We need a hand-powered guillotine for laminate flooring, for fitters and hire shops. People cutting indoors want no dust, no noise and no cable, and they want to work next to the room they are laying. It has to take boards up to 300 mm wide and 15 mm thick cut square, and 45 degree cuts on boards up to 180 mm wide, with the angle right within half a degree at both settings. Reckon on 10 kN at the knife for the toughest full-width board. I don't want anyone pushing harder than 300 N on the handle for that, and the handle should come back up by itself after the cut. Some people will lean on it with 400 N anyway, and some will kneel on the table, so allow 800 N there. Neither should break it.

One person carries it up the stairs in one hand, so keep it under 11 kg. Stowed for the van it must fit in 750 x 500 x 550 mm, with the handle locked so it can't swing up. It lives on damp, dusty sites and gets rough treatment. I'd like 50,000 cuts out of it, with the knife and whatever it lands on changed by the hire shop using hand tools, and the knife reground a few times.

We expect to sell 4,000 a year. We assemble and test here and have a small machine shop. Around us are the usual suppliers: sheet metal and laser shops, foundries, forges, moulders, extruders, turned-part and spring makers, heat treaters, platers and painters, panel and joinery shops, and the fastener and bearing stockists.

## Design

**What the cut asks for**

The knife needs a clear width of 300 mm, a gap of more than 15 mm and 10 kN. At 300 N on the handle that is a ratio of at least 33:1 after friction. Two other loads count: 400 N on the handle at its longest, and an 800 N knee on the table. The force at the knife should close inside the head, so that the table only carries the board and the user.

**Choosing the drive, the lever and the table**

| Choice | Option | At the brief's limits | Result |
|---|---|---|---|
| Push on the knife | Two links at the holder's ends | 10 kN over 300 mm, supports 406 mm apart: 640 Nm, or 219 MPa in a solid 24 x 27 mm holder, before its slots | Too near yield in aluminium |
| | Eccentric cam over the full width | Presses the holder along its length; the bending moves into a 36 x 44 mm cam | Chosen |
| Lever | Fixed, 620 mm to mid-grip | About 380 N for 10 kN | Over 300 N |
| | Fixed, 920 mm | About 890 mm long and 615 mm high when stowed | Too big |
| | Telescopic, 620 to 920 mm | About 255 N drawn out | Chosen |
| Table top | 4 mm aluminium sheet | About 1.1 kg more than laminate | Uses nearly all the mass margin |
| | 4 mm phenolic laminate | About 1.2 kg | Chosen |
| Under the knife | Steel counter-edge | Must pass the knife closely, while the guides alone have 0.11 mm of play | Lost |
| | Nylon strip | The edge lands in it | Chosen |

**Turning 300 N into 10 kN**

The cam's lobe has a 26 mm radius, with its centre 16.6 mm from the pivot. From lever upright to knife closed, about 83 degrees, the edge travels 20 mm. With 0.2 friction on the holder, the cam's resisting arm is 22.1 mm at worst. The springs add 0.63 kN, so the hand force is 10.63 kN x 22.1 / 920 = 255 N. Pivots and guides bring it to about 270 N.

At 400 N the cam presses with 400 x 920 / 22.1 = 16.7 kN. Each pivot then takes 8.4 kN, about 8 mm out from the cam's face: 67 Nm, or about 400 MPa in a 12 mm pin. That calls for hardened 42CrMo4. The cam is 7075-T6.

An acetal strip on the holder takes the rubbing. Two M6 depth screws land on milled seats in the housings when the edge is 0.2 mm into the nylon. They limit the bite, and they are turned in to make up for up to 2 mm of regrinding.

**Keeping the holder free and bringing it back**

The holder slides on two rods 406 mm apart, in pressed-in half-inch bronze bushes. Pressing closes the bore to about 12.73 mm. A stock 12.70 mm shaft would leave 0.03 mm, too little for rods set in two separate castings. Ground to 12.6 mm and chromed, the rods leave about 0.11 mm.

A spring round each rod, 3.2 mm wire with 10 active turns, has a rate of 11.5 N/mm. It gives 84 N open and 316 N closed. At the closed end the pair turns the cam back with 632 N x (15.7 - 6.2) mm = 6.0 Nm. The drawn-out lever's weight needs an estimated 4.1 Nm. A dowel in each end of the cam stops the lever upright, in a groove in the housing.

**A lever that shortens for the van**

A solid C45 bar, 19.05 x 25.4 mm, leaves the cam. At 400 N it sees 358 Nm at the cam's face, or 182 MPa round the M12 hole for its screw. Over it goes a 25.4 x 31.75 mm tube with 3 mm walls, and in that slides a 2.5 mm wall tube with 300 mm of travel. Drawn out, 109 mm stays inside, and the inner tube sees about 133 MPa at the mouth. Spring plungers lock both joints. A chain from the rear frame hooks to a ring by the grip and holds the lever down at 29 degrees.

**Square and 45 degrees**

The fence swings on a 5 mm dowel. A knurled pin runs in a curved slot of 148 mm radius, whose ends stop it at 0 and 45 degrees. Play in both holes allows 0.25 / 148 rad, or 0.1 degrees. Square cuts use the fence's tall face, mitres the edge of its low foot. A moulded guide under the slot keeps the nut from turning and carries the slot's edges on two cross bars. With these bars 150 mm apart, an 800 N knee would put an estimated 63 MPa into the laminate at the slot's end, against 50 for a lasting load. So a fourth bar halves that bay. The bending goes with the gap between the bars' top flanges, now 63 mm instead of 138: 63 MPa x 63 / 138 = 29 MPa. The new bar's own sag of about 0.7 mm adds about 10, which makes 39 MPa. Each rail has one spare set of holes, so that both rails stay the same.

**Materials and processes at 4,000 a year**

| Pieces | Material | Process and what it asks |
|---|---|---|
| 2 housings | A380 aluminium | Die cast and painted; draft, cored heavy places, bores and seats machined |
| Cutting base, blade holder | 6061-T6 | Extruded, sawn, milled, anodised; one constant section |
| Cam | 7075-T6 | The same; the socket's corners are drilled out for a square-edged bar |
| Anvil clamp, rails, cross bars, rear frame, fence | 6063-T6 | Extruded, sawn, drilled, anodised; screw ports in the rails and bars |
| Lever tubes | 6061-T6 | Extruded, sawn, drilled; the outer one tapped, the inner one hard anodised |
| Anvil strip, wear strip | PA6, acetal | One extruded section, held by its shape |
| Knife | O1 tool steel | Laser cut, hardened to 58 HRC, ground to one 25 degree bevel |
| Rods, pivots | Shaft steel, 42CrMo4 | Turned, ground and coated; pivots hardened |
| Lever base | C45 | Sawn bar, milled, zinc plated |
| Foot bolts, knurled pin | 11SMnPb30 | Turned, zinc plated |
| Return springs | Spring steel | Coiled, zinc plated |
| Nut base | S235 | Laser cut, tapped, zinc plated |
| Table top | Phenolic laminate | Routed, printed with the knee's place and a warning; screws 8 mm or more from the edges |
| Grip halves, carrying handle | ABS | Moulded, with draft |
| Nut guide | PA6-GF30 | Moulded, with draft |
| Rear pads | EPDM | Moulded |

Bushes, dowels, plungers, nipples, rubber feet, chain, hook and fasteners are bought.

**Order of assembly**

1. Screw the rails to the base through its open chambers, then bolt on the far housing.
2. Build up the holder with knife, bushes and depth screws, and the cam with pivots, stop pins and lever base. Slide both in and close with the near housing.
3. Squeeze the springs in, drop the rods through, and tighten the foot bolts and set screws.
4. Fit anvil and clamp, cross bars, rear frame, carrying handle and pads.
5. Fit the top with its nut guide, then the fence, the lever tubes and the chain. Set the depth screws on a test cut.

**Check against the brief**

| Target | Verdict |
|---|---|
| 300 mm wide, 15 mm thick | Met: 330 mm and 20 mm |
| 45 degrees, 180 mm wide | Met: about 200 mm feeds right through |
| Angle within 0.5 degrees | To be tested: 0.1 from play, an estimated 0.2 in all |
| 10 kN from 300 N or less | To be tested: about 270 N at 0.2 friction, but about 298 N at 0.28, and only with the table held down; the strip's friction on the cam must be measured, with dust too |
| Handle returns by itself | Missed: the lever can't be let go until it has a damper. The springs raise it at 0.2 friction, with almost no margin at 0.28; the damper must be on for the test |
| 400 N lean | Missed: the nylon anvil is doubtful from about 317 N. The lever needs its own stop at the closed end, adjustable for a reground knife and worked out for 400 N x 920 mm = 368 Nm, so that the housings take the lean |
| 800 N knee | To be tested: an estimated 39 MPa at the slot's end, against 50 for a lasting load |
| Under 11 kg, carried in one hand | To be tested: 9.8 kg as it stands, with a hand opening in the top; the lever's stop, the damper and the guards must together add less than 1.2 kg |
| Damp, dusty sites, rough treatment | To be tested: the knife is tool steel, which can rust, and must be kept oiled |
| 750 x 500 x 550 mm stowed, handle locked | Met: 670 x 431 x 470 mm, chained |
| 50,000 cuts | To be tested: an estimated 100,000 at the full 400 N, limited by the far pivot bore and the cam's socket |
| Knife and landing strip changed with hand tools | Met: five screws and three screws |
| Knife reground | Met: 2 mm in all |

Trade-offs I accept, save where I ask for a change:

- On the drawn-out lever the free tool tips from about 60 N as the knife enters a 15 mm board, so all but light cuts need a knee on the table. An outrigger wouldn't cure it: where the knife enters a 15 mm board the lever stands at 62 degrees, and the 183 N that gives 10 kN there pushes the tool back with 162 N, against only 180 N on its feet. A band printed along the top's near edge, 250 to 350 mm behind the knife, marks the knee's place on the near half, clear of the lever, and stays in view beside a 300 mm board. At 400 N the closed lever tips the tool with about 128 Nm, but the knife's entry is worse: 183 N x 747 mm = 137 Nm. The tool's own weight holds about 45 Nm there, so the knee must hold 92: about 300 N, 308 mm ahead of the rear edge of the pads. Beside the band stands a warning against cutting without the knee. The place still has to be tried on the toughest board.
- Between about 18 and 44 degrees, only boards narrower than 200 mm feed right through.
- At 10 kN the middle of the head springs open by an estimated 0.65 mm until the board parts. That is more than the 0.2 mm bite, so a test cut must show that the last layer parts there too; if it doesn't, the head must be made stiffer.
- Chained down, each spring presses the acetal strip with about 243 N, against an estimated 206 N for a lasting load. That predicts creep, so it stays open: the strip needs a plastic that bears more at the same low friction, or a larger bearing on the cam, worked out before release and then tested.
- There is no blade guard, and a released lever rises briskly with about 8 J behind it. It must be guided up by hand until a one-way damper on the cam slows it, with a drag that fades at low speed so that the lever still returns. Each side of the knife needs a sprung guard that closes onto the board ahead of the edge and, when open, leaves more than 15 mm for it. Light springs will do: 20 N in all costs 0.5 N at the handle. Both needs are missed so far: the damper's drag and fixing have to be worked out, and so has the way the guards run on the holder and leave its knife screws within reach. The model that follows has no lever stop at the closed end, no damper and no guards yet, and all three hold up its release. The print on the top isn't in it yet either.

design.py (build123d, millimetres) builds the pieces and their assembly, and ends with product, the parts list, where each made piece names the folder of its shop programs. Its other words: bodies: what moves as one, the first standing still; joins: how the copies of a body hold; joints: a tree, each at 0 in the pose drawn; after: joints that move first; holds_by: the pair that keeps a setting, or hand, or load; stops: copies that meet at the end of a range; followers: pushed along until they touch; springs: their two ends; order: each copy with the way it comes from, and how far; show: about six seconds of the product at work; comes_out: pulls right out; slack: loose by nature, but captive; in_place: wound, tied or threaded where it sits; carries: the load of its use; yearly: how many are made in a year; spec: the ratings, loads, sizes and flows of such a product. Part 1 of 2:

FILE: design.py
"""Laminate floor cutter: a lever turns an eccentric cam, which presses a sprung knife onto a nylon anvil."""
from math import asin, atan2, cos, degrees, hypot, pi, radians, sin, tan

from build123d import *


CLEAR = {4: 4.5, 5: 5.5, 6: 6.6, 8: 9, 12: 13.5}  # clearance holes
CORE = {4: 3.3, 5: 4.2, 6: 5, 8: 6.8, 12: 10.2}  # tap drills
SIDES = (-1, 1)  # near, far
SINK_D = 9.2  # countersink for ISO 10642 M4
DRILL_POINT, BREAK, LEAD = 118, 0.5, 0.8  # BREAK and LEAD: chamfers on turned ends

# Table
TABLE_Z, TOP_T = 54, 4
FRAME_Z = TABLE_Z - TOP_T
TOP_W, TOP_R = 360, 4
HAND_X, HAND_W, HAND_L, HAND_R = 529, 38, 100, 8
BAR_XS, BAR_W, BAR_H, BAR_WALL = (169, 244, 319, 469), 12, 22, 2.5  # the second bar halves the bay under the fence's slot
BAR_R, LEDGE_W = 4.5, 24  # the lower flange carries the nut guide and the carrying handle
BAR_Z, LEDGE_DROP, BAR_ROOM = FRAME_Z - BAR_H / 2, BAR_H - BAR_WALL, BAR_W / 2 + 0.3
RAIL_X0, RAIL_X1, RAIL_Y, RAIL_WEB, RAIL_Z = 29, 609, 163, 3, 3  # RAIL_Y: the inner face
RAIL_L, RAIL_MID = RAIL_X1 - RAIL_X0, (RAIL_X0 + RAIL_X1) / 2
FLANGE_T, FLANGE_W, SOLE_T, SOLE_W = 6, 13, 2.5, 15
RIB_R, PORT_ZS = 5, (13, 29.5)
PORT_Y = RAIL_Y + RIB_R
PORT_THREAD, BAR_THREAD, FRONT_THREAD = 25, 21, 8
REAR_L, REAR_WEB, REAR_W = 350, 3.5, 10.5
EDGE_Y, FRONT_X, REAR_X = 170, 24.5, RAIL_X1 + 6  # the rows of screws in the top
TOP_MARGIN = 8  # two screw diameters beyond the front and rear rows, so that the laminate doesn't crack
TOP_X0, TOP_X1 = FRONT_X - TOP_MARGIN, REAR_X + TOP_MARGIN
FRONT_YS, REAR_YS = (-150, -75, 0, 75, 150), (-50, 50)
TRAY_L, TRAY_W, TRAY_H, TRAY_WALL, TRAY_R, TRAY_DRAFT = 104, 112, 34, 2.5, 10, 1
TRAY_YS, TRAY_Z, TRAY_ARM_Y = (-30, 30), 39, 46
PAD_L, PAD_W, PAD_LIP = 38, 17, 2

# Fence
FENCE_X0, FENCE_X1, FENCE_A, FENCE_R = 25, 578, 12.7, 0.8
FENCE_W, FENCE_FOOT = 29.5, 6.35  # a mitred plank runs along the edge of this low foot, clear of both housings
FENCE_X, FENCE_Y, SLOT_R, SLOT_W, MITRE = 331, 156.5, 148, 5.5, 45  # FENCE_X, FENCE_Y: its pivot
LOCK_X = FENCE_X - SLOT_R
DOWEL_D, DOWEL_L, DOWEL_SEAT, DOWEL_HOLE = 5, 16, 4.97, 5.3
KNOB_D, KNOB_H, LOCK_L, LOCK_THREAD = 9.4, 9, 21.5, 7
NUT_T, NUT_R, NUT_SCREWS = 6.35, 5.5, ((12.5, 0), (0, 12.5))
NUT_H, NUT_DROP, TRACK_W, TRACK_WALL, TRACK_DRAFT = 4.7, 0.8, 8.4, 2.5, 0.75  # an ISO 4032 M5 nut runs in the guide's track
TRACK_X0, TRACK_X1, TRACK_Y0, TRACK_Y1 = BAR_XS[0] + BAR_ROOM, BAR_XS[1] - BAR_ROOM, 20, RAIL_Y - 0.5
JOIST_YS, JOIST_W, DRAIN_D, DRAINS, DRAIN_STEP = (30, 62, 94, 126), 2, 5, 4, 14  # the guide's ribs and chip holes
TRACK_SCREW = (197, 146)

# Housings; y counts from the inner face
HEAD_Y = 181
PLATE_W, PLATE_T, PLATE_Z0, PLATE_Z1, PLATE_R, SKIN, DRAFT = 68, 10, 2, 157, 4, 4.5, 1.5
HOOD_W, HOOD_D, HOOD_Z0, HOOD_Z1 = 50, 24, 20.5, 129.5
ROOM_W, ROOM_Z0, ROOM_Z1, BACK_T = 39, 27, 126, 6
SILL_T, SILL_H, SILL_STOCK, SILL_SEAT, SILL_MILL = 9, 6, 0.3, 12, 9.525  # the depth screw lands here
SPRING_Z, FOOT_Z, SEAT_R = 26.8, 21.2, 6.35
SEATS = ((SPRING_Z + SEAT_R, 24, 25), (FOOT_Z - SEAT_R, 16, 21))  # milled on and under the hood's floor: height, width, depth
ROD_OUT, BOSS_R, BOSS_Z = 22, 11.5, 146
RIB_X, RIB_W, RIB_D = -9.5, 6, 9
HUB_D, HUB_H, OIL_D, EAR_HOLE, EAR_D = 22, 6, 4, (25, 146), 6
TREAD_PITCH, TREAD_L, TREAD_W, TREAD_H, TREAD_COLUMNS, TREAD_ROWS = 6.5, 6.5, 2.8, 0.8, 3, 15
RIM_X, RIM_TREAD_L, RIM_TREAD_W, RIM_TREAD_H = 22, 5.5, 2, 0.5
SPIGOT_D, SPIGOT_PLAY, SPIGOT_STOCK = 8.5, 0.25, 0.5  # carries the cutting base
SPIGOT_SLOTS, SPIGOT_CORES = (-16.5, -7), ((5.4, 11, 31, 10), (4.8, 12, 24.5, 14))  # width, z0, z1, depth
GROOVE_W, GROOVE_D, GROOVE_SWEEP, GROOVE_STOCK = 11.2, 7.5, 62, 0.4  # its end stops the opened lever
BOLT_XS, BOLT_Z, BOLT_THREAD = (-10.5, 10.5), 43, 28
SET_Z, ROD_BORE, FLOOR_BORE = 139, 12.67, 10
POCKETS = {  # depth: x0, x1, z0, z1
    PLATE_T - SKIN: [*[(24, 31, z, z + 26) for z in (7, 37, 67, 97)], (21, 31, 130, 153.5), (2, 20, 7, 21), (-31, -24.5, 7, 46),
                     (-31.5, -27, 119, 134), (-31, -23, 146, 153.5), (-11, 0, 147, 153.5)],
    2: [(-29, -22.5, 49, 116)],  # shallow where the cutting force runs
    12.5: [(-2.5, 8.5, 130, 140.5)]}
UNDER_POCKET = (-21, -2, 4.8, 9.4)
ROD_Y = HEAD_Y + ROD_OUT

# Cutting base, rods, holder and blade
BASE_X0, BASE_X1, BASE_FLOOR, BASE_ROOF, REBATE_X = -28, RAIL_X0, 7, 36, 15
CHAMBERS, KEY_HOLE = ((-24, 0), (4, 22)), 11  # the rails' screws are reached through both
STRIP_TOP, STRIP_FOOT, STRIP_H, STRIP_PLAY, WEAR_PROUD = 16, 19, 5, 0.2, 2
ANVIL_Z, CLAMP_X, CLAMP_YS = TABLE_Z - STRIP_H, -19, (-135, 0, 135)  # with the clamp's screws out, the anvil lifts out
ROD_D, ROD_L = 12.6, 115.5  # ground under 1/2 inch, so that both rods run free in the pressed-in bushes; length above the shoulder
STEP_D, STEP_L, NECK_D, NECK_W, ROD_THREAD = 9.98, 5.3, 9.5, 0.8, 15  # the foot bolt draws the shoulder onto the hood's floor
FOOT_D, FOOT_COLLAR, FOOT_STEM, RUBBER_D, RUBBER_H, RUBBER_T = 15.5, 5, 12, 16, 16, 4
FOOT_STUD, RELIEF_D, RELIEF_W, FOOT_KEY, KEY_PILOT, KEY_DEPTH = 12, 4.6, 2.15, 5, 5.1, 8
SPRING_D, SPRING_WIRE, SPRING_FREE = 24, 3.2, 75.5  # free length
SPRING_COILS = 10
HOLDER_W, HOLDER_H, HOLDER_L = 24, 27, 428
GUIDE_D, GUIDE_BORE, GUIDE_L, GUIDE_SEAT = 15.92, 12.76, 31.75, 15.875  # 1/2 x 5/8 x 1-1/4 inch bush, pressed in; its end centres the spring
BLADE_X, BLADE_T, BLADE_H, BLADE_L, BEVEL = -1, 3, 37, 360, 25  # BLADE_X: the flat face
HEEL_H, HEEL_SLANT = 7, 25  # the blade's ends slant back from the depth screws' spanner
ANVIL_L, WEAR_L = 2 * HEAD_Y - 1.5, 2 * ROD_Y - 17.5  # the nylon is cut after conditioning in room air
SLIT_W, SLIT_D = 3.1, 16
BITE = 0.2  # the depth screws are set so that the edge enters the anvil this far
DEPTH_X, DEPTH_Y, DEPTH_DROP, DEPTH_THREAD = 6, 186, 10, 15  # screwed in, they make up for 2 mm of regrinding
BLADE_YS, BLADE_SCREW_Z, BLADE_THREAD, BLADE_RUNOUT = (-152, -76, 0, 76, 152), 7, 10.5, 1.5
BLADE_HOLE, JAW_HOLE = 7, 10.5  # the screws' heads pass the outer jaw and clamp the blade

# Cam and lever; u runs along the lever from the pivot, v across it
PIVOT_X, PIVOT_Z, POSE, OPEN = -14, 135, 29, 90
CAM_FRONT, CAM_TOP, CAM_R, CAM_L = 25, 11, 3, 356.2
LOBE_U, LOBE_V, LOBE_R = 15, -7, 26
PIVOT_D, PIVOT_PRESS, PIVOT_RUN, PIVOT_IN, PIVOT_OUT = 12, 12.04, 11.97, 30, 14
BUSH_D, BUSH_L, BUSH_PRESS, WASHER_T = 14, 12, 0.045, 2.5  # ISO 3547 bush with its oversize
STOP_U, STOP_V, STOP_D, STOP_SEAT, STOP_L, STOP_IN = 12, -23, 10, 9.97, 30, 21  # ISO 8734 dowel
LEVER_Y, LEVER_V = 88, -11
GAP = 1  # behind each tube, so that its pull pin finds the hole
OUTER_W, OUTER_H, OUTER_WALL, OUTER_R, OUTER_U, OUTER_L = 25.4, 31.75, 3, 3.5, CAM_FRONT + GAP, 518
INNER_W, INNER_H, INNER_WALL, INNER_R, INNER_U, INNER_L, REACH = 19.05, 25.4, 2.5, 4, 135, 542, 300
SOCKET_U, SOCKET_W, SOCKET_H, SOCKET_R, HEAD_U, HEAD_BORE, STUB_THREAD = 4, INNER_W + 0.1, INNER_H + 0.1, 3.4, 0, 20, 29
CORNER_D, CORNER_IN, STUB_R = 5, 1.3, 0.5  # drilled corners let the plain steel bar into the socket
CORNERS = [(a * (SOCKET_W / 2 - CORNER_IN), b * (SOCKET_H / 2 - CORNER_IN)) for a in SIDES for b in SIDES]
PIN_US = (56, 490)  # the two pull pins
PIN_D, PIN_HOLE, PIN_THREAD, PIN_PITCH, PIN_IN, PIN_LIFT = 5, 5.2, 8, 0.75, 4, 4.5  # index plunger M8 x 0.75 for thin walls
NECK_AF, NECK_H, PULL_D, PULL_H = 10, 12, 17, 7
GRIP_U, GRIP_L, GRIP_W, GRIP_H, GRIP_R, GRIP_END_R, GRIP_PLAY = 556, 129, 27, 31, 8.5, 70, 0.1
GRIP_MOUTH = Plane((0, 0, 0), z_dir=(1, 0, -0.03))  # its front end, with draft
BUMPS, BUMP_H, BUMP_L = (43, 70, 97, 124), 6, 22
GRIP_SCREWS, GRIP_SEAT, GRIP_BOSS, GRIP_HOLE = (40, 109), 11.5, 8, 8.3

# Chain
RING_U, RING_V, RING_HOLE, RING_R, WIRE = 550, -6.5, 5, 12.5, 1.6
HOOK_L, HOOK_R, HOOK_WIRE, GATE_WIRE = 40, 6.5, 2.4, 1
LINKS, LINK_R = 22, 2.8
EYE_X, EYE_Z, EYE_R, EYE_WIRE = 632, 38, 5.5, 3  # EYE_X: where the chain bears


def lift(angle):
    """Height of the cam's lowest line at a lever angle."""
    return PIVOT_Z + LOBE_U * sin(radians(angle)) + LOBE_V * cos(radians(angle)) - LOBE_R


HOLDER_Z = lift(POSE) - WEAR_PROUD - HOLDER_H
EDGE_Z = HOLDER_Z + SLIT_D - BLADE_H
SPRING_L = HOLDER_Z - SPRING_Z
SILL_Z = HOLDER_Z - EDGE_Z + TABLE_Z - BITE - DEPTH_DROP
SHUT = degrees(asin((lift(POSE) - EDGE_Z + TABLE_Z + LOBE_R - PIVOT_Z) / hypot(LOBE_U, LOBE_V)) - atan2(LOBE_V, LOBE_U))
CAM = Pos(PIVOT_X, 0, PIVOT_Z) * Rot(0, -POSE, 0)
ARM = CAM * Pos(0, LEVER_Y, LEVER_V)
TAUT = (ARM * Pos(RING_U, 0, RING_V)).position - Vector(EYE_X, LEVER_Y, EYE_Z)
CHAIN = Pos(EYE_X, LEVER_Y, EYE_Z) * Rot(0, degrees(atan2(TAUT.X, TAUT.Z)), 0)
RING_S = TAUT.length - RING_HOLE / 2 - ((RING_R - WIRE / 2) ** 2 - (INNER_W / 2) ** 2) ** 0.5
HOOK_S = RING_S - RING_R + WIRE / 2 + HOOK_WIRE - HOOK_L / 2
LINK_PITCH = (HOOK_S - HOOK_L / 2 + HOOK_WIRE + EYE_WIRE / 2) / LINKS
TOP_SCREWS = [*[(x, s * EDGE_Y) for x in BAR_XS for s in SIDES], *[(FRONT_X, y) for y in FRONT_YS],
              *[(REAR_X, y) for y in REAR_YS], *[(LOCK_X + x, y - FENCE_Y) for x, y in NUT_SCREWS], TRACK_SCREW]
REAR_HOLES = [*[(s * PORT_Y, z, 6) for s in SIDES for z in PORT_ZS], *[(y, TRAY_Z, 5) for y in TRAY_YS], (LEVER_Y, EYE_Z, 5)]
FENCE_HOLES = [(FENCE_X, FENCE_Y), (FENCE_X, -FENCE_Y), (LOCK_X, -FENCE_Y)]  # the fence also fits the near side, square only
UP, DOWN = (Align.CENTER, Align.CENTER, Align.MIN), (Align.CENTER, Align.CENTER, Align.MAX)
X, Y, Z = Vector(1, 0, 0), Vector(0, 1, 0), Vector(0, 0, 1)


def facing(way, *at):
    """A place whose z axis points along way."""
    return Plane(at, z_dir=way).location


def bore(way, at, d, depth):
    """A flat-bottomed hole that enters at a point and runs along way."""
    with Locations(facing(way, *at)):
        Cylinder(d / 2, depth, align=UP, mode=Mode.SUBTRACT)


def drilled(way, at, d, depth):
    """A blind hole that ends in the drill's point."""
    bore(way, at, d, depth)
    with Locations(facing(way, *at) * Pos(0, 0, depth)):
        Cone(d / 2, 0, d / 2 / tan(radians(DRILL_POINT / 2)), align=UP, mode=Mode.SUBTRACT)


def tapped(way, at, m, thread):
    """A blind thread with the tap's run-out under it."""
    drilled(way, at, CORE[m], thread + m / 3)
    bore(way, at, m, thread)


def window(x0, x1, z0, z1, r, mode=Mode.ADD):
    """A rounded rectangle between two corners."""
    with Locations(((x0 + x1) / 2, (z0 + z1) / 2)):
        RectangleRounded(x1 - x0, z1 - z0, r, mode=mode)


def hollow(depth, draft):
    """Sinks the last sketch into a casting, with draft and a filleted floor."""
    room = extrude(amount=depth, taper=draft, mode=Mode.PRIVATE).solid()
    add(room.fillet(0.9, room.edges().group_by(Axis.Y)[0 if depth > 0 else -1]), mode=Mode.SUBTRACT)


def dovetail(foot, play=0, mode=Mode.ADD):
    """The section of a plastic strip, or with play its groove."""
    a, b = STRIP_FOOT / 2 + play, STRIP_TOP / 2 + play
    Polygon((-a, foot), (a, foot), (b, foot + STRIP_H), (-b, foot + STRIP_H), align=None, mode=mode)


# ---------------------------------------------------------------- head

def groove_arc():
    """The stop pin's way through the housing, seen from the near side."""
    reach = hypot(STOP_U, STOP_V)
    end = degrees(atan2(STOP_V, STOP_U) - (GROOVE_W - STOP_D) / 2 / reach) + OPEN
    return CenterArc((PIVOT_X, PIVOT_Z), reach, end, -GROOVE_SWEEP, mode=Mode.PRIVATE)


def housing_casting():
    """The near housing as it leaves the die; the hood looks toward -y."""
    outer, mouth, arc = Plane.XZ.offset(PLATE_T), Plane.XZ.offset(PLATE_T + HOOD_D), groove_arc()
    with BuildPart() as part:
        with BuildSketch(Plane.XZ):
            window(-PLATE_W / 2, PLATE_W / 2, PLATE_Z0, PLATE_Z1, PLATE_R)
        extrude(amount=PLATE_T, taper=DRAFT)
        for grow, high, lean in ((0, HOOD_D, 1), (1.5, 1.4, 45)):  # hood, and its root
            with BuildSketch(outer):
                window(-HOOD_W / 2 - grow, HOOD_W / 2 + grow, HOOD_Z0 - grow, HOOD_Z1 + grow, 2 + grow)
            extrude(amount=high, taper=lean)
        with BuildSketch(Plane.XY.offset(ROOM_Z1)):  # rod boss
            with Locations((0, -ROD_OUT)):
                Circle(BOSS_R)
            Polygon((-BOSS_R, -ROD_OUT), (BOSS_R, -ROD_OUT), (BOSS_R + 0.5, -PLATE_T), (-BOSS_R - 0.5, -PLATE_T), align=None)
        boss = extrude(amount=PLATE_Z1 - ROOM_Z1, mode=Mode.PRIVATE)
        add(split(boss, Plane((0, -PLATE_T, BOSS_Z)).rotated((DRAFT, 0, 0)), Keep.BOTTOM, mode=Mode.PRIVATE))
        with BuildSketch(outer):  # pivot boss
            with Locations((PIVOT_X, PIVOT_Z)):
                Circle(HUB_D / 2)
        extrude(amount=HUB_H, taper=2 * DRAFT)
        for out, wide, top in ((0, RIB_W, PLATE_Z1 - 0.5), (RIB_D, RIB_W - 1, BOSS_Z + 1)):  # gusset
            with BuildSketch(outer.offset(out)):
                window(RIB_X - wide / 2, RIB_X + wide / 2, PIVOT_Z, top, 1)
        loft()
        with BuildSketch(mouth):  # spring room
            window(-ROOM_W / 2, ROOM_W / 2, ROOM_Z0, ROOM_Z1, 2)
        hollow(BACK_T - PLATE_T - HOOD_D, DRAFT)
        with BuildSketch(Plane.XZ.offset(BACK_T)):  # pad under the depth screw
            window(DEPTH_X - SILL_SEAT / 2, DEPTH_X + SILL_SEAT / 2, SILL_Z - SILL_H, SILL_Z + SILL_H, 2)
        extrude(amount=SILL_T - BACK_T, taper=2 * DRAFT)
        with BuildSketch(mouth):  # the holder's window
            window(-ROOM_W / 2, ROOM_W / 2, SILL_Z - SILL_STOCK, ROOM_Z1, 2)
        hollow(-1 - PLATE_T - HOOD_D, DRAFT)
        for depth, pockets in POCKETS.items():  # cored between ribs from the inner face
            for corners in pockets:
                with BuildSketch(Plane.XZ):
                    window(*corners, 2)
                hollow(depth, 2 * DRAFT)
        with BuildSketch(outer):  # cored behind the spigot's root
            window(*UNDER_POCKET, 2)
        hollow(SKIN - PLATE_T, 2 * DRAFT)
        for side in SIDES:  # tread pattern on the cheeks
            cheek = Plane((side * (HOOD_W / 2 - 1), -PLATE_T - HOOD_D / 2, (HOOD_Z0 + HOOD_Z1) / 2), x_dir=Y, z_dir=X * side)
            with BuildSketch(cheek):
                for k, spot in enumerate(GridLocations(TREAD_PITCH, TREAD_PITCH, TREAD_COLUMNS, TREAD_ROWS).local_locations):
                    with Locations(spot):
                        SlotOverall(TREAD_L, TREAD_W, rotation=45 + 90 * k)
            extrude(amount=0.8 + TREAD_H, taper=15)
            with BuildSketch(mouth):  # it runs on over the rims
                for k in range(TREAD_ROWS):
                    with Locations((side * RIM_X, (HOOD_Z0 + HOOD_Z1 + (2 * k + 1 - TREAD_ROWS) * TREAD_PITCH) / 2)):
                        SlotOverall(RIM_TREAD_L, RIM_TREAD_W, rotation=45 + 90 * k)
            extrude(amount=RIM_TREAD_H, taper=15)
        with BuildSketch(Plane.XZ):  # groove for the stop pin
            SlotArc(arc, GROOVE_W - 2 * GROOVE_STOCK)
        hollow(GROOVE_D - GROOVE_STOCK, 2 * DRAFT)
        with BuildSketch(Plane.XZ):  # spigot in the base's chamber
            window(CHAMBERS[0][0] + SPIGOT_PLAY, CHAMBERS[0][1] - SPIGOT_PLAY, BASE_FLOOR + 1, BASE_ROOF + SPIGOT_STOCK, 3)
        extrude(amount=-SPIGOT_D, taper=DRAFT)
        for x in SPIGOT_SLOTS:
            for wide, z0, z1, depth in SPIGOT_CORES:
                with BuildSketch(Plane.XZ.offset(-SPIGOT_D)):
                    window(x - wide / 2, x + wide / 2, z0, z1, 2)
                hollow(depth, 2 * DRAFT)
    return part.part

def make_near_housing():
    arc = groove_arc()
    with BuildPart() as part:
        add(housing_casting())
        with BuildSketch(Plane.XZ):
            SlotArc(arc, GROOVE_W)
        extrude(amount=GROOVE_D, mode=Mode.SUBTRACT)
        with BuildSketch(Plane.XZ):  # the base's seat
            window(*CHAMBERS[0], BASE_ROOF, BASE_ROOF + 4 * SPIGOT_STOCK, 0.5)
        extrude(amount=-SPIGOT_D, mode=Mode.SUBTRACT)
        with BuildSketch(Plane.XZ):  # the depth screw's seat
            with Locations((DEPTH_X, SILL_Z + SILL_MILL / 2)):
                SlotCenterToCenter(SILL_SEAT, SILL_MILL)
        extrude(amount=SILL_T + 1, mode=Mode.SUBTRACT)
        bore(Z, (0, -ROD_OUT, SILL_Z), ROD_BORE, PLATE_Z1)
        bore(Z, (0, -ROD_OUT, 0), FLOOR_BORE, SILL_Z)
        bore(-Y, (PIVOT_X, 0, PIVOT_Z), BUSH_D, BUSH_L + 0.5)
        bore(-Y, (PIVOT_X, 0, PIVOT_Z), OIL_D, PLATE_T + HUB_H)
        bore(-Y, (EAR_HOLE[0], 0, EAR_HOLE[1]), EAR_D, PLATE_T)
        for x in BOLT_XS:
            bore(-Y, (x, 0, BOLT_Z), CLEAR[8], BACK_T)
        bore(-X, (0, -ROD_OUT, SET_Z), 5, BOSS_R + 1)
        for z, wide, depth in SEATS:
            with BuildSketch(Plane.XZ.offset(PLATE_T + HOOD_D)):
                with Locations((0, z)):
                    SlotCenterToCenter(wide, 2 * SEAT_R)
            extrude(amount=-depth, mode=Mode.SUBTRACT)
    return part.part


def make_far_housing():
    return mirror(make_near_housing(), Plane.XZ)


def base_section():
    with BuildSketch() as section:
        Polygon((BASE_X0, RAIL_Z), (BASE_X1, RAIL_Z), (BASE_X1, FRAME_Z), (REBATE_X, FRAME_Z), (REBATE_X, TABLE_Z),
                (STRIP_TOP / 2 + STRIP_PLAY, TABLE_Z), (STRIP_FOOT / 2 + STRIP_PLAY, ANVIL_Z), (BASE_X0, ANVIL_Z), align=None)
        fillet(section.vertices(), 0.5)
        for chamber in CHAMBERS:
            window(*chamber, BASE_FLOOR, BASE_ROOF, 1, Mode.SUBTRACT)
        with Locations([(x, BOLT_Z) for x in BOLT_XS]):
            Circle(CORE[8] / 2, mode=Mode.SUBTRACT)
    return section.sketch

def make_cutting_base():
    with BuildPart() as part:
        extrude(Plane.XZ * base_section(), HEAD_Y, both=True)
        for side in SIDES:
            for x in BOLT_XS:
                bore(Y * -side, (x, side * HEAD_Y, BOLT_Z), 8, BOLT_THREAD)
            for z in PORT_ZS:
                bore(X, (BASE_X0, side * PORT_Y, z), KEY_HOLE, CHAMBERS[1][0] - BASE_X0)
                bore(X, (CHAMBERS[1][1], side * PORT_Y, z), CLEAR[6], BASE_X1 - CHAMBERS[1][1])
        for y in FRONT_YS:
            tapped(-Z, (FRONT_X, y, FRAME_Z), 4, FRONT_THREAD)
        for y in CLAMP_YS:
            tapped(-Z, (CLAMP_X, y, ANVIL_Z), 4, FRONT_THREAD)
    return part.part


def clamp_section():
    """The outfeed flank of the anvil's groove; its top lies at z = 0."""
    with BuildSketch() as section:
        Polygon((BASE_X0, -STRIP_H), (-STRIP_FOOT / 2 - STRIP_PLAY, -STRIP_H), (-STRIP_TOP / 2 - STRIP_PLAY, 0), (BASE_X0, 0), align=None)
        fillet(section.vertices(), 0.5)
    return section.sketch


def make_anvil_clamp():
    with BuildPart() as part:
        extrude(Plane.XZ * clamp_section(), ANVIL_L / 2, both=True)
        with Locations([(CLAMP_X, y) for y in CLAMP_YS]):
            CounterSinkHole(CLEAR[4] / 2, SINK_D / 2, counter_sink_angle=90)
    return part.part


def strip_section():
    with BuildSketch() as section:
        dovetail(0)
        fillet(section.vertices(), 0.4)
    return section.sketch


def strip(length):
    with BuildPart() as part:
        extrude(Plane.XZ * strip_section(), length / 2, both=True)
    return part.part


def make_anvil_strip():
    return strip(ANVIL_L)


def make_wear_strip():
    return strip(WEAR_L)


def make_guide_rod():
    """Stands on its shoulder at z = 0."""
    with BuildPart() as part:
        Cylinder(ROD_D / 2, ROD_L, align=UP)
        Cylinder(NECK_D / 2, NECK_W, align=DOWN)
        with Locations((0, 0, -NECK_W)):
            Cylinder(STEP_D / 2, STEP_L - NECK_W, align=DOWN)
        ends = part.edges().filter_by(GeomType.CIRCLE).sort_by(Axis.Z)
        chamfer([ends[0], ends[-1]], BREAK)
        tapped(Z, (0, 0, -STEP_L), 6, ROD_THREAD)
    return part.part


def make_foot_bolt():
    with BuildPart() as part:
        Cylinder(FOOT_D / 2, FOOT_COLLAR, align=DOWN)
        Cylinder(FOOT_STEM / 2, FOOT_Z - RUBBER_T, align=DOWN)
        chamfer(part.edges().sort_by(Axis.Z)[0], BREAK)
        Cylinder(3, FOOT_STUD, align=UP)
        chamfer(part.edges().sort_by(Axis.Z)[-1], LEAD)
        with BuildSketch():  # thread relief
            Circle(3)
            Circle(RELIEF_D / 2, mode=Mode.SUBTRACT)
        extrude(amount=RELIEF_W, mode=Mode.SUBTRACT)
        with BuildSketch(Plane.XY.offset(RUBBER_T - FOOT_Z)):  # key socket under the push-on foot
            RegularPolygon(FOOT_KEY / 2, 6, major_radius=False)
        extrude(amount=FOOT_KEY, mode=Mode.SUBTRACT)
        drilled(Z, (0, 0, RUBBER_T - FOOT_Z), KEY_PILOT, KEY_DEPTH)
    return part.part


def make_return_spring():
    """The room that the coil takes at its fitted length."""
    return sleeve(SPRING_D, SPRING_D - 2 * SPRING_WIRE, SPRING_L)


def holder_section():
    with BuildSketch() as section:
        window(-HOLDER_W / 2, HOLDER_W / 2, 0, HOLDER_H, 1)
        dovetail(HOLDER_H + WEAR_PROUD - STRIP_H, STRIP_PLAY, Mode.SUBTRACT)
    return section.sketch


def make_blade_holder():
    with BuildPart() as part:
        extrude(Plane.XZ * holder_section(), HOLDER_L / 2, both=True)
        with Locations((BLADE_X - SLIT_W / 2, 0, 0)):
            Box(SLIT_W, HOLDER_L, SLIT_D, align=UP, mode=Mode.SUBTRACT)
        for y in (-ROD_Y, ROD_Y):
            bore(Z, (0, y, 0), GUIDE_SEAT, HOLDER_H)
            bore(-X, (HOLDER_W / 2, y, HOLDER_H / 2), 4, HOLDER_W / 2)  # oil soaks through the bush from here
        for y in (-DEPTH_Y, DEPTH_Y):
            tapped(Z, (DEPTH_X, y, 0), 6, DEPTH_THREAD)
        for y in BLADE_YS:
            bore(-X, (BLADE_X, y, BLADE_SCREW_Z), JAW_HOLE, HOLDER_W)
            bore(X, (BLADE_X, y, BLADE_SCREW_Z), 6, BLADE_THREAD)
            bore(X, (BLADE_X, y, BLADE_SCREW_Z), CORE[6], BLADE_THREAD + BLADE_RUNOUT)
    return part.part


def blade_outline(high):
    end, back = BLADE_L / 2, BLADE_L / 2 - (high - HEEL_H) * tan(radians(HEEL_SLANT))
    with BuildSketch() as outline:
        Polygon((-end, 0), (end, 0), (end, HEEL_H), (back, high), (-back, high), (-end, HEEL_H), align=None)
    return outline.sketch


def make_blade():
    """Lies on its flat face, with the edge along x."""
    with BuildPart() as part:
        with BuildSketch(Plane.YZ):
            Polygon((0, 0), (BLADE_H, 0), (BLADE_H, BLADE_T), (BLADE_T / tan(radians(BEVEL)), BLADE_T), align=None)
        extrude(amount=BLADE_L / 2, both=True)
        extrude(blade_outline(BLADE_H), BLADE_T, mode=Mode.INTERSECT)
        for x in BLADE_YS:
            bore(Z, (x, BLADE_H - SLIT_D + BLADE_SCREW_Z, 0), BLADE_HOLE, BLADE_T)
    return part.part


# ---------------------------------------------------------------- cam and lever

def cam_section():
    with BuildSketch() as section:
        back, under = LOBE_U - LOBE_R, LOBE_V - LOBE_R
        Polygon((back, under), (CAM_FRONT, under), (CAM_FRONT, CAM_TOP), (back, CAM_TOP), align=None)
        lobe, *corners = section.vertices().sort_by_distance((back, under, 0))
        fillet(corners, CAM_R)
        fillet(section.vertices().sort_by_distance(lobe)[0], LOBE_R)
    return section.sketch


def make_cam():
    with BuildPart() as part:
        extrude(Plane.XZ * cam_section(), CAM_L / 2, both=True)
        for side in SIDES:
            drilled(Y * -side, (0, side * CAM_L / 2, 0), PIVOT_D, PIVOT_IN + 1)
            drilled(Y * -side, (STOP_U, side * CAM_L / 2, STOP_V), STOP_SEAT, STOP_IN + 1)
        with BuildSketch(Plane((SOCKET_U, LEVER_Y, LEVER_V), x_dir=Y, z_dir=X)):  # socket
            RectangleRounded(SOCKET_W, SOCKET_H, SOCKET_R)
            with Locations(CORNERS):
                Circle(CORNER_D / 2)
        extrude(amount=CAM_FRONT, mode=Mode.SUBTRACT)
        bore(X, (HEAD_U, LEVER_Y, LEVER_V), CLEAR[12], CAM_FRONT)
        bore(-X, (HEAD_U, LEVER_Y, LEVER_V), HEAD_BORE, LOBE_R)
    return part.part


def make_pivot():
    with BuildPart() as part:
        Cylinder(PIVOT_PRESS / 2, PIVOT_IN, align=DOWN)
        Cylinder(PIVOT_RUN / 2, PIVOT_OUT, align=UP)
        ends = part.edges().filter_by(GeomType.CIRCLE).sort_by(Axis.Z)
        chamfer([ends[0], ends[-1]], LEAD)
    return part.part


def make_lever_base():
    with BuildPart() as part:
        with BuildSketch(Plane.YZ.offset(SOCKET_U)):
            RectangleRounded(INNER_W, INNER_H, STUB_R)
        extrude(amount=INNER_U - GAP - SOCKET_U)
        tapped(X, (SOCKET_U, 0, 0), 12, STUB_THREAD)
        drilled(-Z, (PIN_US[0], 0, INNER_H / 2), PIN_HOLE, PIN_IN + 1)
    return part.part


def tube(start, length, w, h, wall, r):
    with BuildSketch(Plane.YZ.offset(start)) as section:
        RectangleRounded(w, h, r)
        RectangleRounded(w - 2 * wall, h - 2 * wall, r - wall, mode=Mode.SUBTRACT)
    return extrude(section.sketch, length, mode=Mode.PRIVATE)


def make_outer_tube():
    with BuildPart() as part:
        add(tube(OUTER_U, OUTER_L, OUTER_W, OUTER_H, OUTER_WALL, OUTER_R))
        for u in PIN_US:
            bore(Z, (u, 0, 0), PIN_THREAD, OUTER_H)
    return part.part


def make_inner_tube():
    with BuildPart() as part:
        add(tube(INNER_U, INNER_L, INNER_W, INNER_H, INNER_WALL, INNER_R))
        for u in (PIN_US[1], PIN_US[1] - REACH):
            bore(Z, (u, 0, 0), PIN_HOLE, INNER_H)
        for u in GRIP_SCREWS:
            bore(Y, (GRIP_U + u, -INNER_W / 2, 0), GRIP_HOLE, INNER_W)
        bore(Y, (RING_U, -INNER_W / 2, RING_V), RING_HOLE, INNER_W)
    return part.part


def grip_outside():
    """Half the grip, solid: x along it, y up, z away from the parting."""
    with BuildPart() as part:
        for k in range(31):
            x = k * (GRIP_L + 5) / 30 - 2
            near = min(abs(x - b) for b in BUMPS) if x < BUMPS[-1] else 0
            low = -GRIP_H / 2 - BUMP_H * cos(pi * min(near / BUMP_L, 0.5)) ** 2
            with BuildSketch(Plane.YZ.offset(x)) as row:
                Polygon((low, 0), (GRIP_H / 2, 0), (GRIP_H / 2 - 0.5, GRIP_W / 2), (low + 0.5, GRIP_W / 2), align=None)
                fillet(row.vertices().group_by(Axis.Y)[-1], GRIP_R)
        loft()
        split(bisect_by=GRIP_MOUTH)
        with BuildSketch():
            with Locations((GRIP_L - GRIP_END_R, 0)):
                Circle(GRIP_END_R)
            Rectangle(GRIP_L, 2 * GRIP_END_R)
        extrude(amount=GRIP_W, taper=4, mode=Mode.INTERSECT)
    return part.part


def grip_room():
    """The tube's bed round the screw bosses, and the cores that lighten the finger ridges."""
    end, half = GRIP_L - 3.8, INNER_H / 2 + GRIP_PLAY
    with BuildPart() as part:
        with BuildSketch(Plane.YZ.offset(-5)) as bed:
            Polygon((-half - 0.2, 0), (half + 0.2, 0), (half, INNER_W / 2), (-half, INNER_W / 2), align=None)
            fillet(bed.vertices().group_by(Axis.Y)[-1], INNER_R)
        extrude(amount=end + 5)
        split(bisect_by=Plane((end, 0, 0), z_dir=(1, 0, 0.03)), keep=Keep.BOTTOM)
        with Locations([(min(x, end - 5.5), -half - 1.2, 0) for x in BUMPS]):
            Cone(4, 2.5, 9, align=UP)
        with Locations([(x, 0, 0) for x in GRIP_SCREWS]):
            Cone(GRIP_BOSS / 2 - 0.2, GRIP_BOSS / 2, INNER_W / 2, align=UP, mode=Mode.SUBTRACT)
    return part.part


def grip_recesses(nuts):
    """The screw holes, under round recesses for the heads or hexagons for the nuts."""
    with BuildPart() as part:
        with BuildSketch(Plane.XY.offset(GRIP_SEAT)):
            with Locations([(x, 0) for x in GRIP_SCREWS]):
                RegularPolygon(3.6, 6, major_radius=False) if nuts else Circle(4)
        extrude(amount=GRIP_W / 2 - GRIP_SEAT + 1, taper=-1)
        with Locations([(x, 0, 0) for x in GRIP_SCREWS]):
            Cone(CLEAR[4] / 2 - 0.1, CLEAR[4] / 2 + 0.05, GRIP_SEAT, align=UP)
    return part.part


def grip(nuts):
    with BuildPart() as part:
        add(grip_outside())
        add([grip_room(), grip_recesses(nuts)], mode=Mode.SUBTRACT)
    return part.part


def make_near_grip():
    return grip(nuts=False)


def make_far_grip():
    return mirror(grip(nuts=True), Plane.XZ)


# ---------------------------------------------------------------- table

def rail_section():
    """Seen from its end, with the inner face on the vertical axis and the ribs to the right."""
    with BuildSketch() as section:
        Polygon((0, RAIL_Z), (SOLE_W, RAIL_Z), (SOLE_W, RAIL_Z + SOLE_T), (RAIL_WEB, RAIL_Z + SOLE_T), (RAIL_WEB, FRAME_Z - FLANGE_T),
                (FLANGE_W, FRAME_Z - FLANGE_T), (FLANGE_W, FRAME_Z), (0, FRAME_Z), align=None)
        fillet(section.vertices(), 0.5)
        with Locations([(RIB_R, z) for z in PORT_ZS]):
            Circle(RIB_R)
            Circle(CORE[6] / 2, mode=Mode.SUBTRACT)
    return section.sketch


def make_side_rail():
    with BuildPart() as part:
        extrude(Plane.YZ * rail_section(), RAIL_L / 2, both=True)
        for x in (*BAR_XS, 2 * RAIL_MID - BAR_XS[1]):  # one spare place, so that both rails are the same
            bore(Y, (x - RAIL_MID, 0, BAR_Z), CLEAR[5], RAIL_WEB)
            bore(-Z, (x - RAIL_MID, EDGE_Y - RAIL_Y, FRAME_Z), 4, FLANGE_T)
        for side in SIDES:
            for z in PORT_ZS:
                bore(X * -side, (side * RAIL_L / 2, RIB_R, z), 6, PORT_THREAD)
    return part.part


def bar_section():
    with BuildSketch() as section:
        window(-BAR_W / 2, BAR_W / 2, BAR_H / 2 - BAR_WALL, BAR_H / 2, 0.5)
        window(-LEDGE_W / 2, LEDGE_W / 2, -BAR_H / 2, BAR_WALL - BAR_H / 2, 0.5)
        Rectangle(BAR_WALL, BAR_H)
        Circle(BAR_R)
        Circle(CORE[5] / 2, mode=Mode.SUBTRACT)
    return section.sketch


def make_cross_bar():
    with BuildPart() as part:
        extrude(Plane.XZ * bar_section(), RAIL_Y, both=True)
        for side in SIDES:
            bore(Y * -side, (0, side * RAIL_Y, 0), 5, BAR_THREAD)
    return part.part


def rear_section():
    with BuildSketch() as section:
        Polygon((0, RAIL_Z), (REAR_WEB, RAIL_Z), (REAR_WEB, FRAME_Z - FLANGE_T), (REAR_W, FRAME_Z - FLANGE_T), (REAR_W, FRAME_Z), (0, FRAME_Z), align=None)
        fillet(section.vertices(), 0.5)
    return section.sketch


def make_rear_frame():
    with BuildPart() as part:
        extrude(Plane.XZ * rear_section(), REAR_L / 2, both=True)
        for y, z, m in REAR_HOLES:
            bore(X, (0, y, z), CLEAR[m], REAR_WEB)
        for y in REAR_YS:
            bore(-Z, (REAR_X - RAIL_X1, y, FRAME_Z), 4, FLANGE_T)
    return part.part


def lock_arc(before, after):
    """The knurled pin's way from square to mitre, so many degrees longer at each end."""
    return CenterArc((FENCE_X, FENCE_Y), SLOT_R, 180 - before, before + MITRE + after, mode=Mode.PRIVATE)


def make_table_top():
    short = degrees((SLOT_W - DOWEL_D) / 2 / SLOT_R)  # the slot's ends stop the pin's plain shank
    arc = lock_arc(-short, -short)
    with BuildPart() as part:
        with BuildSketch():
            window(TOP_X0, TOP_X1, -TOP_W / 2, TOP_W / 2, TOP_R)
            window(HAND_X - HAND_W / 2, HAND_X + HAND_W / 2, -HAND_L / 2, HAND_L / 2, HAND_R, Mode.SUBTRACT)
            SlotArc(arc, SLOT_W, mode=Mode.SUBTRACT)
        extrude(amount=-TOP_T)
        with Locations(TOP_SCREWS):
            CounterSinkHole(CLEAR[4] / 2, SINK_D / 2, counter_sink_angle=90)
        with Locations(FENCE_HOLES):
            Hole(DOWEL_HOLE / 2)
    return part.part


def tray(wall=0):
    """The carrying handle's outside, or with a wall its inside; the rim lies at z = 0."""
    with BuildPart() as part:
        with BuildSketch():
            window(wall - TRAY_L, -wall, wall - TRAY_W / 2, TRAY_W / 2 - wall, TRAY_R - wall)
        extrude(amount=wall - TRAY_H, taper=TRAY_DRAFT)
        fillet(part.edges().group_by(Axis.Z)[0], 6 - wall)
    return part.part


def tray_moulding():
    """Two arms rest on the last cross bar, so that the rim carries the top round the hand opening."""
    with BuildPart() as part:
        add(tray())
        with BuildSketch():
            for y in (-TRAY_ARM_Y, TRAY_ARM_Y):
                window(BAR_XS[-1] + BAR_ROOM - RAIL_X1, TRAY_R - TRAY_L, y - 1.5, y + 1.5, 0.8)
        extrude(amount=-LEDGE_DROP, taper=TRAY_DRAFT)
        add(tray(TRAY_WALL), mode=Mode.SUBTRACT)
    return part.part

def make_carrying_handle():
    with BuildPart() as part:
        add(tray_moulding())
        for y in TRAY_YS:
            bore(-X, (0, y, TRAY_Z - FRAME_Z), CLEAR[5], 2 * TRAY_WALL)
    return part.part


def make_rear_pad():
    """The rail's edge lies along x, on the pad's top face at z = 0."""
    with BuildPart() as part:
        with BuildSketch(Plane.XY.offset(-RAIL_Z)):
            window(-PAD_L / 2, PAD_L / 2, PAD_LIP - PAD_W, PAD_LIP, 1.5)
        extrude(amount=RAIL_Z + SOLE_T)
        Box(PAD_L, PAD_W, SOLE_T, align=(Align.CENTER, Align.MAX, Align.MIN), mode=Mode.SUBTRACT)
    return part.part


def fence_section():
    """The pivot lies on the vertical axis."""
    face, back = -FENCE_A / 2, FENCE_W - FENCE_A / 2
    with BuildSketch() as section:
        Polygon((face, 0), (back, 0), (back, FENCE_FOOT), (-face, FENCE_FOOT), (-face, FENCE_A), (face, FENCE_A), align=None)
        fillet(section.vertices(), FENCE_R)
    return section.sketch


def make_fence():
    with BuildPart() as part:
        extrude(Plane.YZ.offset(FENCE_X0 - FENCE_X) * fence_section(), FENCE_X1 - FENCE_X0)
        bore(Z, (0, 0, 0), DOWEL_SEAT, FENCE_A)
        bore(Z, (-SLOT_R, 0, 0), PIN_HOLE, FENCE_A)
    return part.part


def make_knurled_pin():
    with BuildPart() as part:
        Cylinder(KNOB_D / 2, KNOB_H, align=DOWN)
        chamfer(part.edges().sort_by(Axis.Z)[0], BREAK)
        Cylinder(2.5, LOCK_L, align=UP)
        chamfer(part.edges().sort_by(Axis.Z)[-1], BREAK)
    return part.part


def track(wall=0):
    """The nut's curved way, open toward the side rail, or with a wall the channel round it."""
    arc = lock_arc(2, 3) if wall else lock_arc(4, 2)
    with BuildPart() as part:
        with BuildSketch():
            trace(arc, TRACK_W + 2 * wall)
        extrude(amount=NUT_H + NUT_DROP + wall, dir=-Z, taper=TRACK_DRAFT)
    return part.part


def make_nut_guide():
    """Holds the nut captive, and bridges two cross bars to carry the slot's edges; its top lies at z = 0."""
    with BuildPart() as part:
        with BuildSketch():
            window(TRACK_X0, TRACK_X1, TRACK_Y0, TRACK_Y1, 1)
        extrude(amount=-TRACK_WALL)
        with BuildSketch(Plane.XY.offset(-TRACK_WALL)):
            for y in JOIST_YS:
                window(TRACK_X0 + 0.2, TRACK_X1 - 0.2, y - JOIST_W / 2, y + JOIST_W / 2, 0.6)
        extrude(amount=TRACK_WALL - LEDGE_DROP, taper=TRACK_DRAFT)
        add(track(TRACK_WALL))
        add(track(), mode=Mode.SUBTRACT)
        with Locations((FENCE_X, FENCE_Y)):
            with PolarLocations(SLOT_R, DRAINS, 184, DRAINS * DRAIN_STEP):
                Hole(DRAIN_D / 2, LEDGE_DROP)
        bore(-Z, (*TRACK_SCREW, 0), CLEAR[4], TRACK_WALL)
    return part.part

def make_nut_base():
    with BuildPart() as part:
        with BuildSketch():
            Polygon((0, 0), *NUT_SCREWS, align=None)
            offset(amount=NUT_R)
        extrude(amount=NUT_T)
        bore(Z, (0, 0, 0), 5, NUT_T)
        for at in NUT_SCREWS:
            bore(Z, (*at, 0), 4, NUT_T)
    return part.part


# ---------------------------------------------------------------- bought parts

def sleeve(d, inside, length):
    with BuildPart() as part:
        Cylinder(d / 2, length, align=UP)
        Hole(inside / 2)
    return part.part


def screw(d, length, head, high, button=False):
    with BuildPart() as part:
        Cylinder(head / 2, high, align=UP)
        fillet(part.edges().sort_by(Axis.Z)[-1], high * (0.8 if button else 0.1))
        Cylinder(d / 2, length, align=DOWN)
        with BuildSketch(Plane.XY.offset(high)):
            RegularPolygon(d * (0.31 if button else 0.4), 6, major_radius=False)
        extrude(amount=-high / 2, mode=Mode.SUBTRACT)
    return part.part


def sunk_screw():
    with BuildPart() as part:
        Cone(2, 4.48, 2.48, align=DOWN)
        Cylinder(2, 10, align=DOWN)
        with BuildSketch():
            RegularPolygon(1.25, 6, major_radius=False)
        extrude(amount=-1.7, mode=Mode.SUBTRACT)
    return part.part


def nut(d, flats, high):
    with BuildPart() as part:
        with BuildSketch():
            RegularPolygon(flats / 2, 6, major_radius=False)
            Circle(d / 2, mode=Mode.SUBTRACT)
        extrude(amount=high)
    return part.part


def hex_bolt(d, length, flats, high):
    with BuildPart() as part:
        with BuildSketch():
            RegularPolygon(flats / 2, 6, major_radius=False)
        extrude(amount=high)
        Cylinder(d / 2, length, align=DOWN)
    return part.part


def oil_nipple():
    with BuildPart() as part:
        add(nut(1.5, 6, 2.5))
        Cylinder(2, 3.5, align=DOWN)
    return part.part


def ferrule():
    """Drawn a little tighter than the stem that it grips."""
    with BuildPart() as part:
        Cylinder(RUBBER_D / 2, RUBBER_H, align=UP)
        fillet(part.edges().sort_by(Axis.Z)[0], 2)
        bore(Z, (0, 0, RUBBER_T), FOOT_STEM - 0.4, RUBBER_H)
    return part.part


def lock_nut():
    with BuildPart() as part:
        add(nut(5, 8, 4.7))
        add(sleeve(7.5, 5, 6.2))
    return part.part


def dowel(d, length):
    with BuildPart() as part:
        Cylinder(d / 2, length, align=UP)
        chamfer(part.edges().filter_by(GeomType.CIRCLE), d / 10)
    return part.part


def pull_pin_sleeve():
    """Index plunger M8 x 0.75: the fixed part, with z = 0 on the tube."""
    with BuildPart() as part:
        Cylinder(PIN_THREAD / 2, OUTER_WALL - 0.2, align=DOWN)
        with BuildSketch():
            RegularPolygon(NECK_AF / 2, 6, major_radius=False)
        extrude(amount=NECK_H)
        Hole(1.8)
        bore(-Z, (0, 0, PIN_LIFT), PIN_D + 0.06, NECK_H)
    return part.part


def pull_pin_plunger():
    with BuildPart() as part:
        Cylinder(PIN_D / 2, OUTER_WALL + PIN_IN, align=DOWN)
        Cylinder(1.75, NECK_H, align=UP)
        with Locations((0, 0, NECK_H)):
            Cylinder(PULL_D / 2, PULL_H, align=UP)
        fillet(part.edges().filter_by(GeomType.CIRCLE).group_by(SortBy.RADIUS)[-1], 2)
    return part.part


def wire_form(path, d):
    with BuildPart() as part:
        with BuildSketch(Plane(path @ 0, z_dir=path % 0)):
            Circle(d / 2)
        sweep(path=path)
    return part.part


HOOK_C = HOOK_L / 2 - HOOK_WIRE / 2 - HOOK_R  # from the hook's middle to the centre of each eye
GATE_ROOT, GATE_TIP = -7.15, HOOK_C - 2


def snap_hook():
    lean = degrees(asin(HOOK_R / HOOK_C))
    with BuildLine(Plane.XZ) as path:
        upper = CenterArc((0, HOOK_C), HOOK_R, 195, -195 - lean)
        lower = CenterArc((0, -HOOK_C), HOOK_R, 180 - lean, 195 + lean)
        Line(upper @ 1, lower @ 0)
    with BuildPart() as part:
        add(wire_form(path.wire(), HOOK_WIRE))
        with Locations((HOOK_R, 0, HOOK_C)):  # the lower gate is sprung like the upper one
            Cylinder(GATE_WIRE / 2, HOOK_C + GATE_TIP, align=DOWN)
    return part.part


def hook_gate():
    """A sprung wire that turns about its root at z = 0."""
    return Cylinder(GATE_WIRE / 2, GATE_TIP - GATE_ROOT, align=UP)


def chain_link():
    with BuildSketch(Plane.XZ) as path:
        SlotOverall(LINK_PITCH + WIRE, 2 * LINK_R, rotation=90)
    return wire_form(path.sketch.wire(), WIRE)


def eye_bolt():
    """The eye lies level, with z = 0 at the collar's face."""
    out = EYE_X - EYE_R - RAIL_X1 - REAR_WEB
    with BuildPart() as part:
        Cylinder(2.5, 12, align=DOWN)
        Cone(4, EYE_WIRE / 2 - 0.2, out - EYE_R, align=UP)
        with Locations((0, 0, out)):
            Torus(EYE_R, EYE_WIRE / 2, rotation=(0, 90, 0))
    return part.part


if __name__ == "__main__":
    rod, foot, spring, pivot = make_guide_rod(), make_foot_bolt(), make_return_spring(), make_pivot()
    rail, bar, pad, link = make_side_rail(), make_cross_bar(), make_rear_pad(), chain_link()
    pin_sleeve, plunger, top_screw = pull_pin_sleeve(), pull_pin_plunger(), sunk_screw()
    pivot_bush, guide_bush = sleeve(BUSH_D + BUSH_PRESS, PIVOT_D, BUSH_L), sleeve(GUIDE_D, GUIDE_BORE, GUIDE_L)
    washer, set_screw, rubber = sleeve(24, 13, WASHER_T), Cylinder(2.5, 5, align=DOWN), ferrule()
    head_bolt, frame_screw, stop_pin = screw(8, 30, 14, 4.4, True), screw(5, 20, 8.5, 5), dowel(STOP_D, STOP_L)
    blade_screw, nipple, grip_screw = screw(6, 12, 10, 6), oil_nipple(), screw(4, 25, 7.6, 2.2, True)
    tray_screw, nut_m5, nut_m4 = screw(5, 14, 8.5, 5), lock_nut(), nut(4, 7, 2)
    rail_bolt, rear_screw, depth_screw, depth_nut = screw(6, 30, 10, 6), screw(6, 20, 10, 6), hex_bolt(6, 16, 10, 4), nut(6, 10, 3)
    sunk_z = TABLE_Z - (SINK_D - 8.96) / 2
    assembly = Compound(children=[
        Pos(0, -HEAD_Y, 0) * make_near_housing(),  # Near housing-1
        Pos(0, HEAD_Y, 0) * make_far_housing(),  # Far housing-1
        make_cutting_base(),  # Cutting base-1
        Pos(0, 0, ANVIL_Z) * make_anvil_strip(),  # Anvil strip-1
        Pos(0, 0, TABLE_Z) * make_anvil_clamp(),  # Anvil clamp-1
        *[Pos(CLAMP_X, y, sunk_z) * top_screw for y in CLAMP_YS],  # Clamp screw
        *[facing(Y * s, x, s * (HEAD_Y + BACK_T), BOLT_Z) * head_bolt for s in SIDES for x in BOLT_XS],  # Head bolt
        *[facing(Y * s, PIVOT_X, s * HEAD_Y, PIVOT_Z) * pivot_bush for s in SIDES],  # Pivot bush
        *[Pos(0, s * ROD_Y, SPRING_Z) * rod for s in SIDES],  # Guide rod
        *[facing(-X, -ROD_D / 2 - 5, s * ROD_Y, SET_Z) * set_screw for s in SIDES],  # Set screw
        *[Pos(0, s * ROD_Y, FOOT_Z) * foot for s in SIDES],  # Foot bolt
        *[Pos(0, s * ROD_Y, 0) * rubber for s in SIDES],  # Rubber foot
        *[Pos(0, s * ROD_Y, SPRING_Z) * spring for s in SIDES],  # Return spring
        Pos(0, 0, HOLDER_Z) * make_blade_holder(),  # Blade holder-1
        Pos(0, 0, lift(POSE) - STRIP_H) * make_wear_strip(),  # Wear strip-1
        Plane((BLADE_X, 0, EDGE_Z), x_dir=-Y, z_dir=-X).location * make_blade(),  # Blade-1
        *[facing(-X, BLADE_X - BLADE_T, y, HOLDER_Z + BLADE_SCREW_Z) * blade_screw for y in BLADE_YS],  # Blade screw
        *[Pos(0, s * ROD_Y, HOLDER_Z + HOLDER_H - GUIDE_L) * guide_bush for s in SIDES],  # Guide bush
        *[facing(X, HOLDER_W / 2, s * ROD_Y, HOLDER_Z + HOLDER_H / 2) * nipple for s in SIDES],  # Oil nipple
        *[Pos(DEPTH_X, s * DEPTH_Y, HOLDER_Z - DEPTH_DROP + 4) * Rot(180, 0, 0) * depth_screw for s in SIDES],  # Depth screw
        *[Pos(DEPTH_X, s * DEPTH_Y, HOLDER_Z) * Rot(180, 0, 0) * depth_nut for s in SIDES],  # Depth nut
        CAM * make_cam(),  # Cam-1
        *[CAM * facing(Y * s, 0, s * CAM_L / 2, 0) * pivot for s in SIDES],  # Pivot
        *[CAM * facing(Y * s, 0, s * CAM_L / 2, 0) * washer for s in SIDES],  # Thrust washer
        *[CAM * facing(Y * s, STOP_U, s * (CAM_L / 2 - STOP_IN), STOP_V) * stop_pin for s in SIDES],  # Stop pin
        ARM * make_lever_base(),  # Lever base-1
        ARM * facing(-X, HEAD_U, 0, 0) * screw(12, 30, 18, 7),  # Lever screw-1
        ARM * make_outer_tube(),  # Outer tube-1
        *[ARM * Pos(u, 0, OUTER_H / 2) * pin_sleeve for u in PIN_US],  # Pull pin sleeve
        *[ARM * Pos(u, 0, OUTER_H / 2) * plunger for u in PIN_US],  # Pull pin plunger
        ARM * make_inner_tube(),  # Inner tube-1
        ARM * Pos(GRIP_U, 0, 0) * Rot(90, 0, 0) * make_near_grip(),  # Near grip-1
        ARM * Pos(GRIP_U, 0, 0) * Rot(-90, 0, 0) * make_far_grip(),  # Far grip-1
        *[ARM * Pos(GRIP_U + u, -GRIP_SEAT, 0) * Rot(90, 0, 0) * grip_screw for u in GRIP_SCREWS],  # Grip screw
        *[ARM * Pos(GRIP_U + u, GRIP_SEAT, 0) * Rot(-90, 0, 0) * nut_m4 for u in GRIP_SCREWS],  # Grip nut
        CHAIN * Pos(0, 0, RING_S) * Rot(0, 90, 0) * Torus(RING_R, WIRE / 2),  # Ring-1
        CHAIN * Pos(0, 0, HOOK_S) * snap_hook(),  # Snap hook-1
        CHAIN * Pos(-HOOK_R, 0, HOOK_S + GATE_ROOT) * hook_gate(),  # Hook gate-1
        *[CHAIN * Pos(0, 0, (k + 0.5) * LINK_PITCH - EYE_WIRE / 2) * Rot(0, 0, 90 * k) * link for k in range(LINKS)],  # Chain link
        Pos(RAIL_X1 + REAR_WEB, LEVER_Y, EYE_Z) * Rot(0, 90, 0) * eye_bolt(),  # Eye bolt-1
        facing(-X, RAIL_X1, LEVER_Y, EYE_Z) * nut_m5,  # Nut-1
        *[Pos(RAIL_MID, s * RAIL_Y, 0) * Rot(0, 0, 90 - 90 * s) * rail for s in SIDES],  # Side rail
        *[facing(-X, CHAMBERS[1][1], s * PORT_Y, z) * rail_bolt for s in SIDES for z in PORT_ZS],  # Rail bolt
        *[Pos(x, 0, BAR_Z) * bar for x in BAR_XS],  # Cross bar
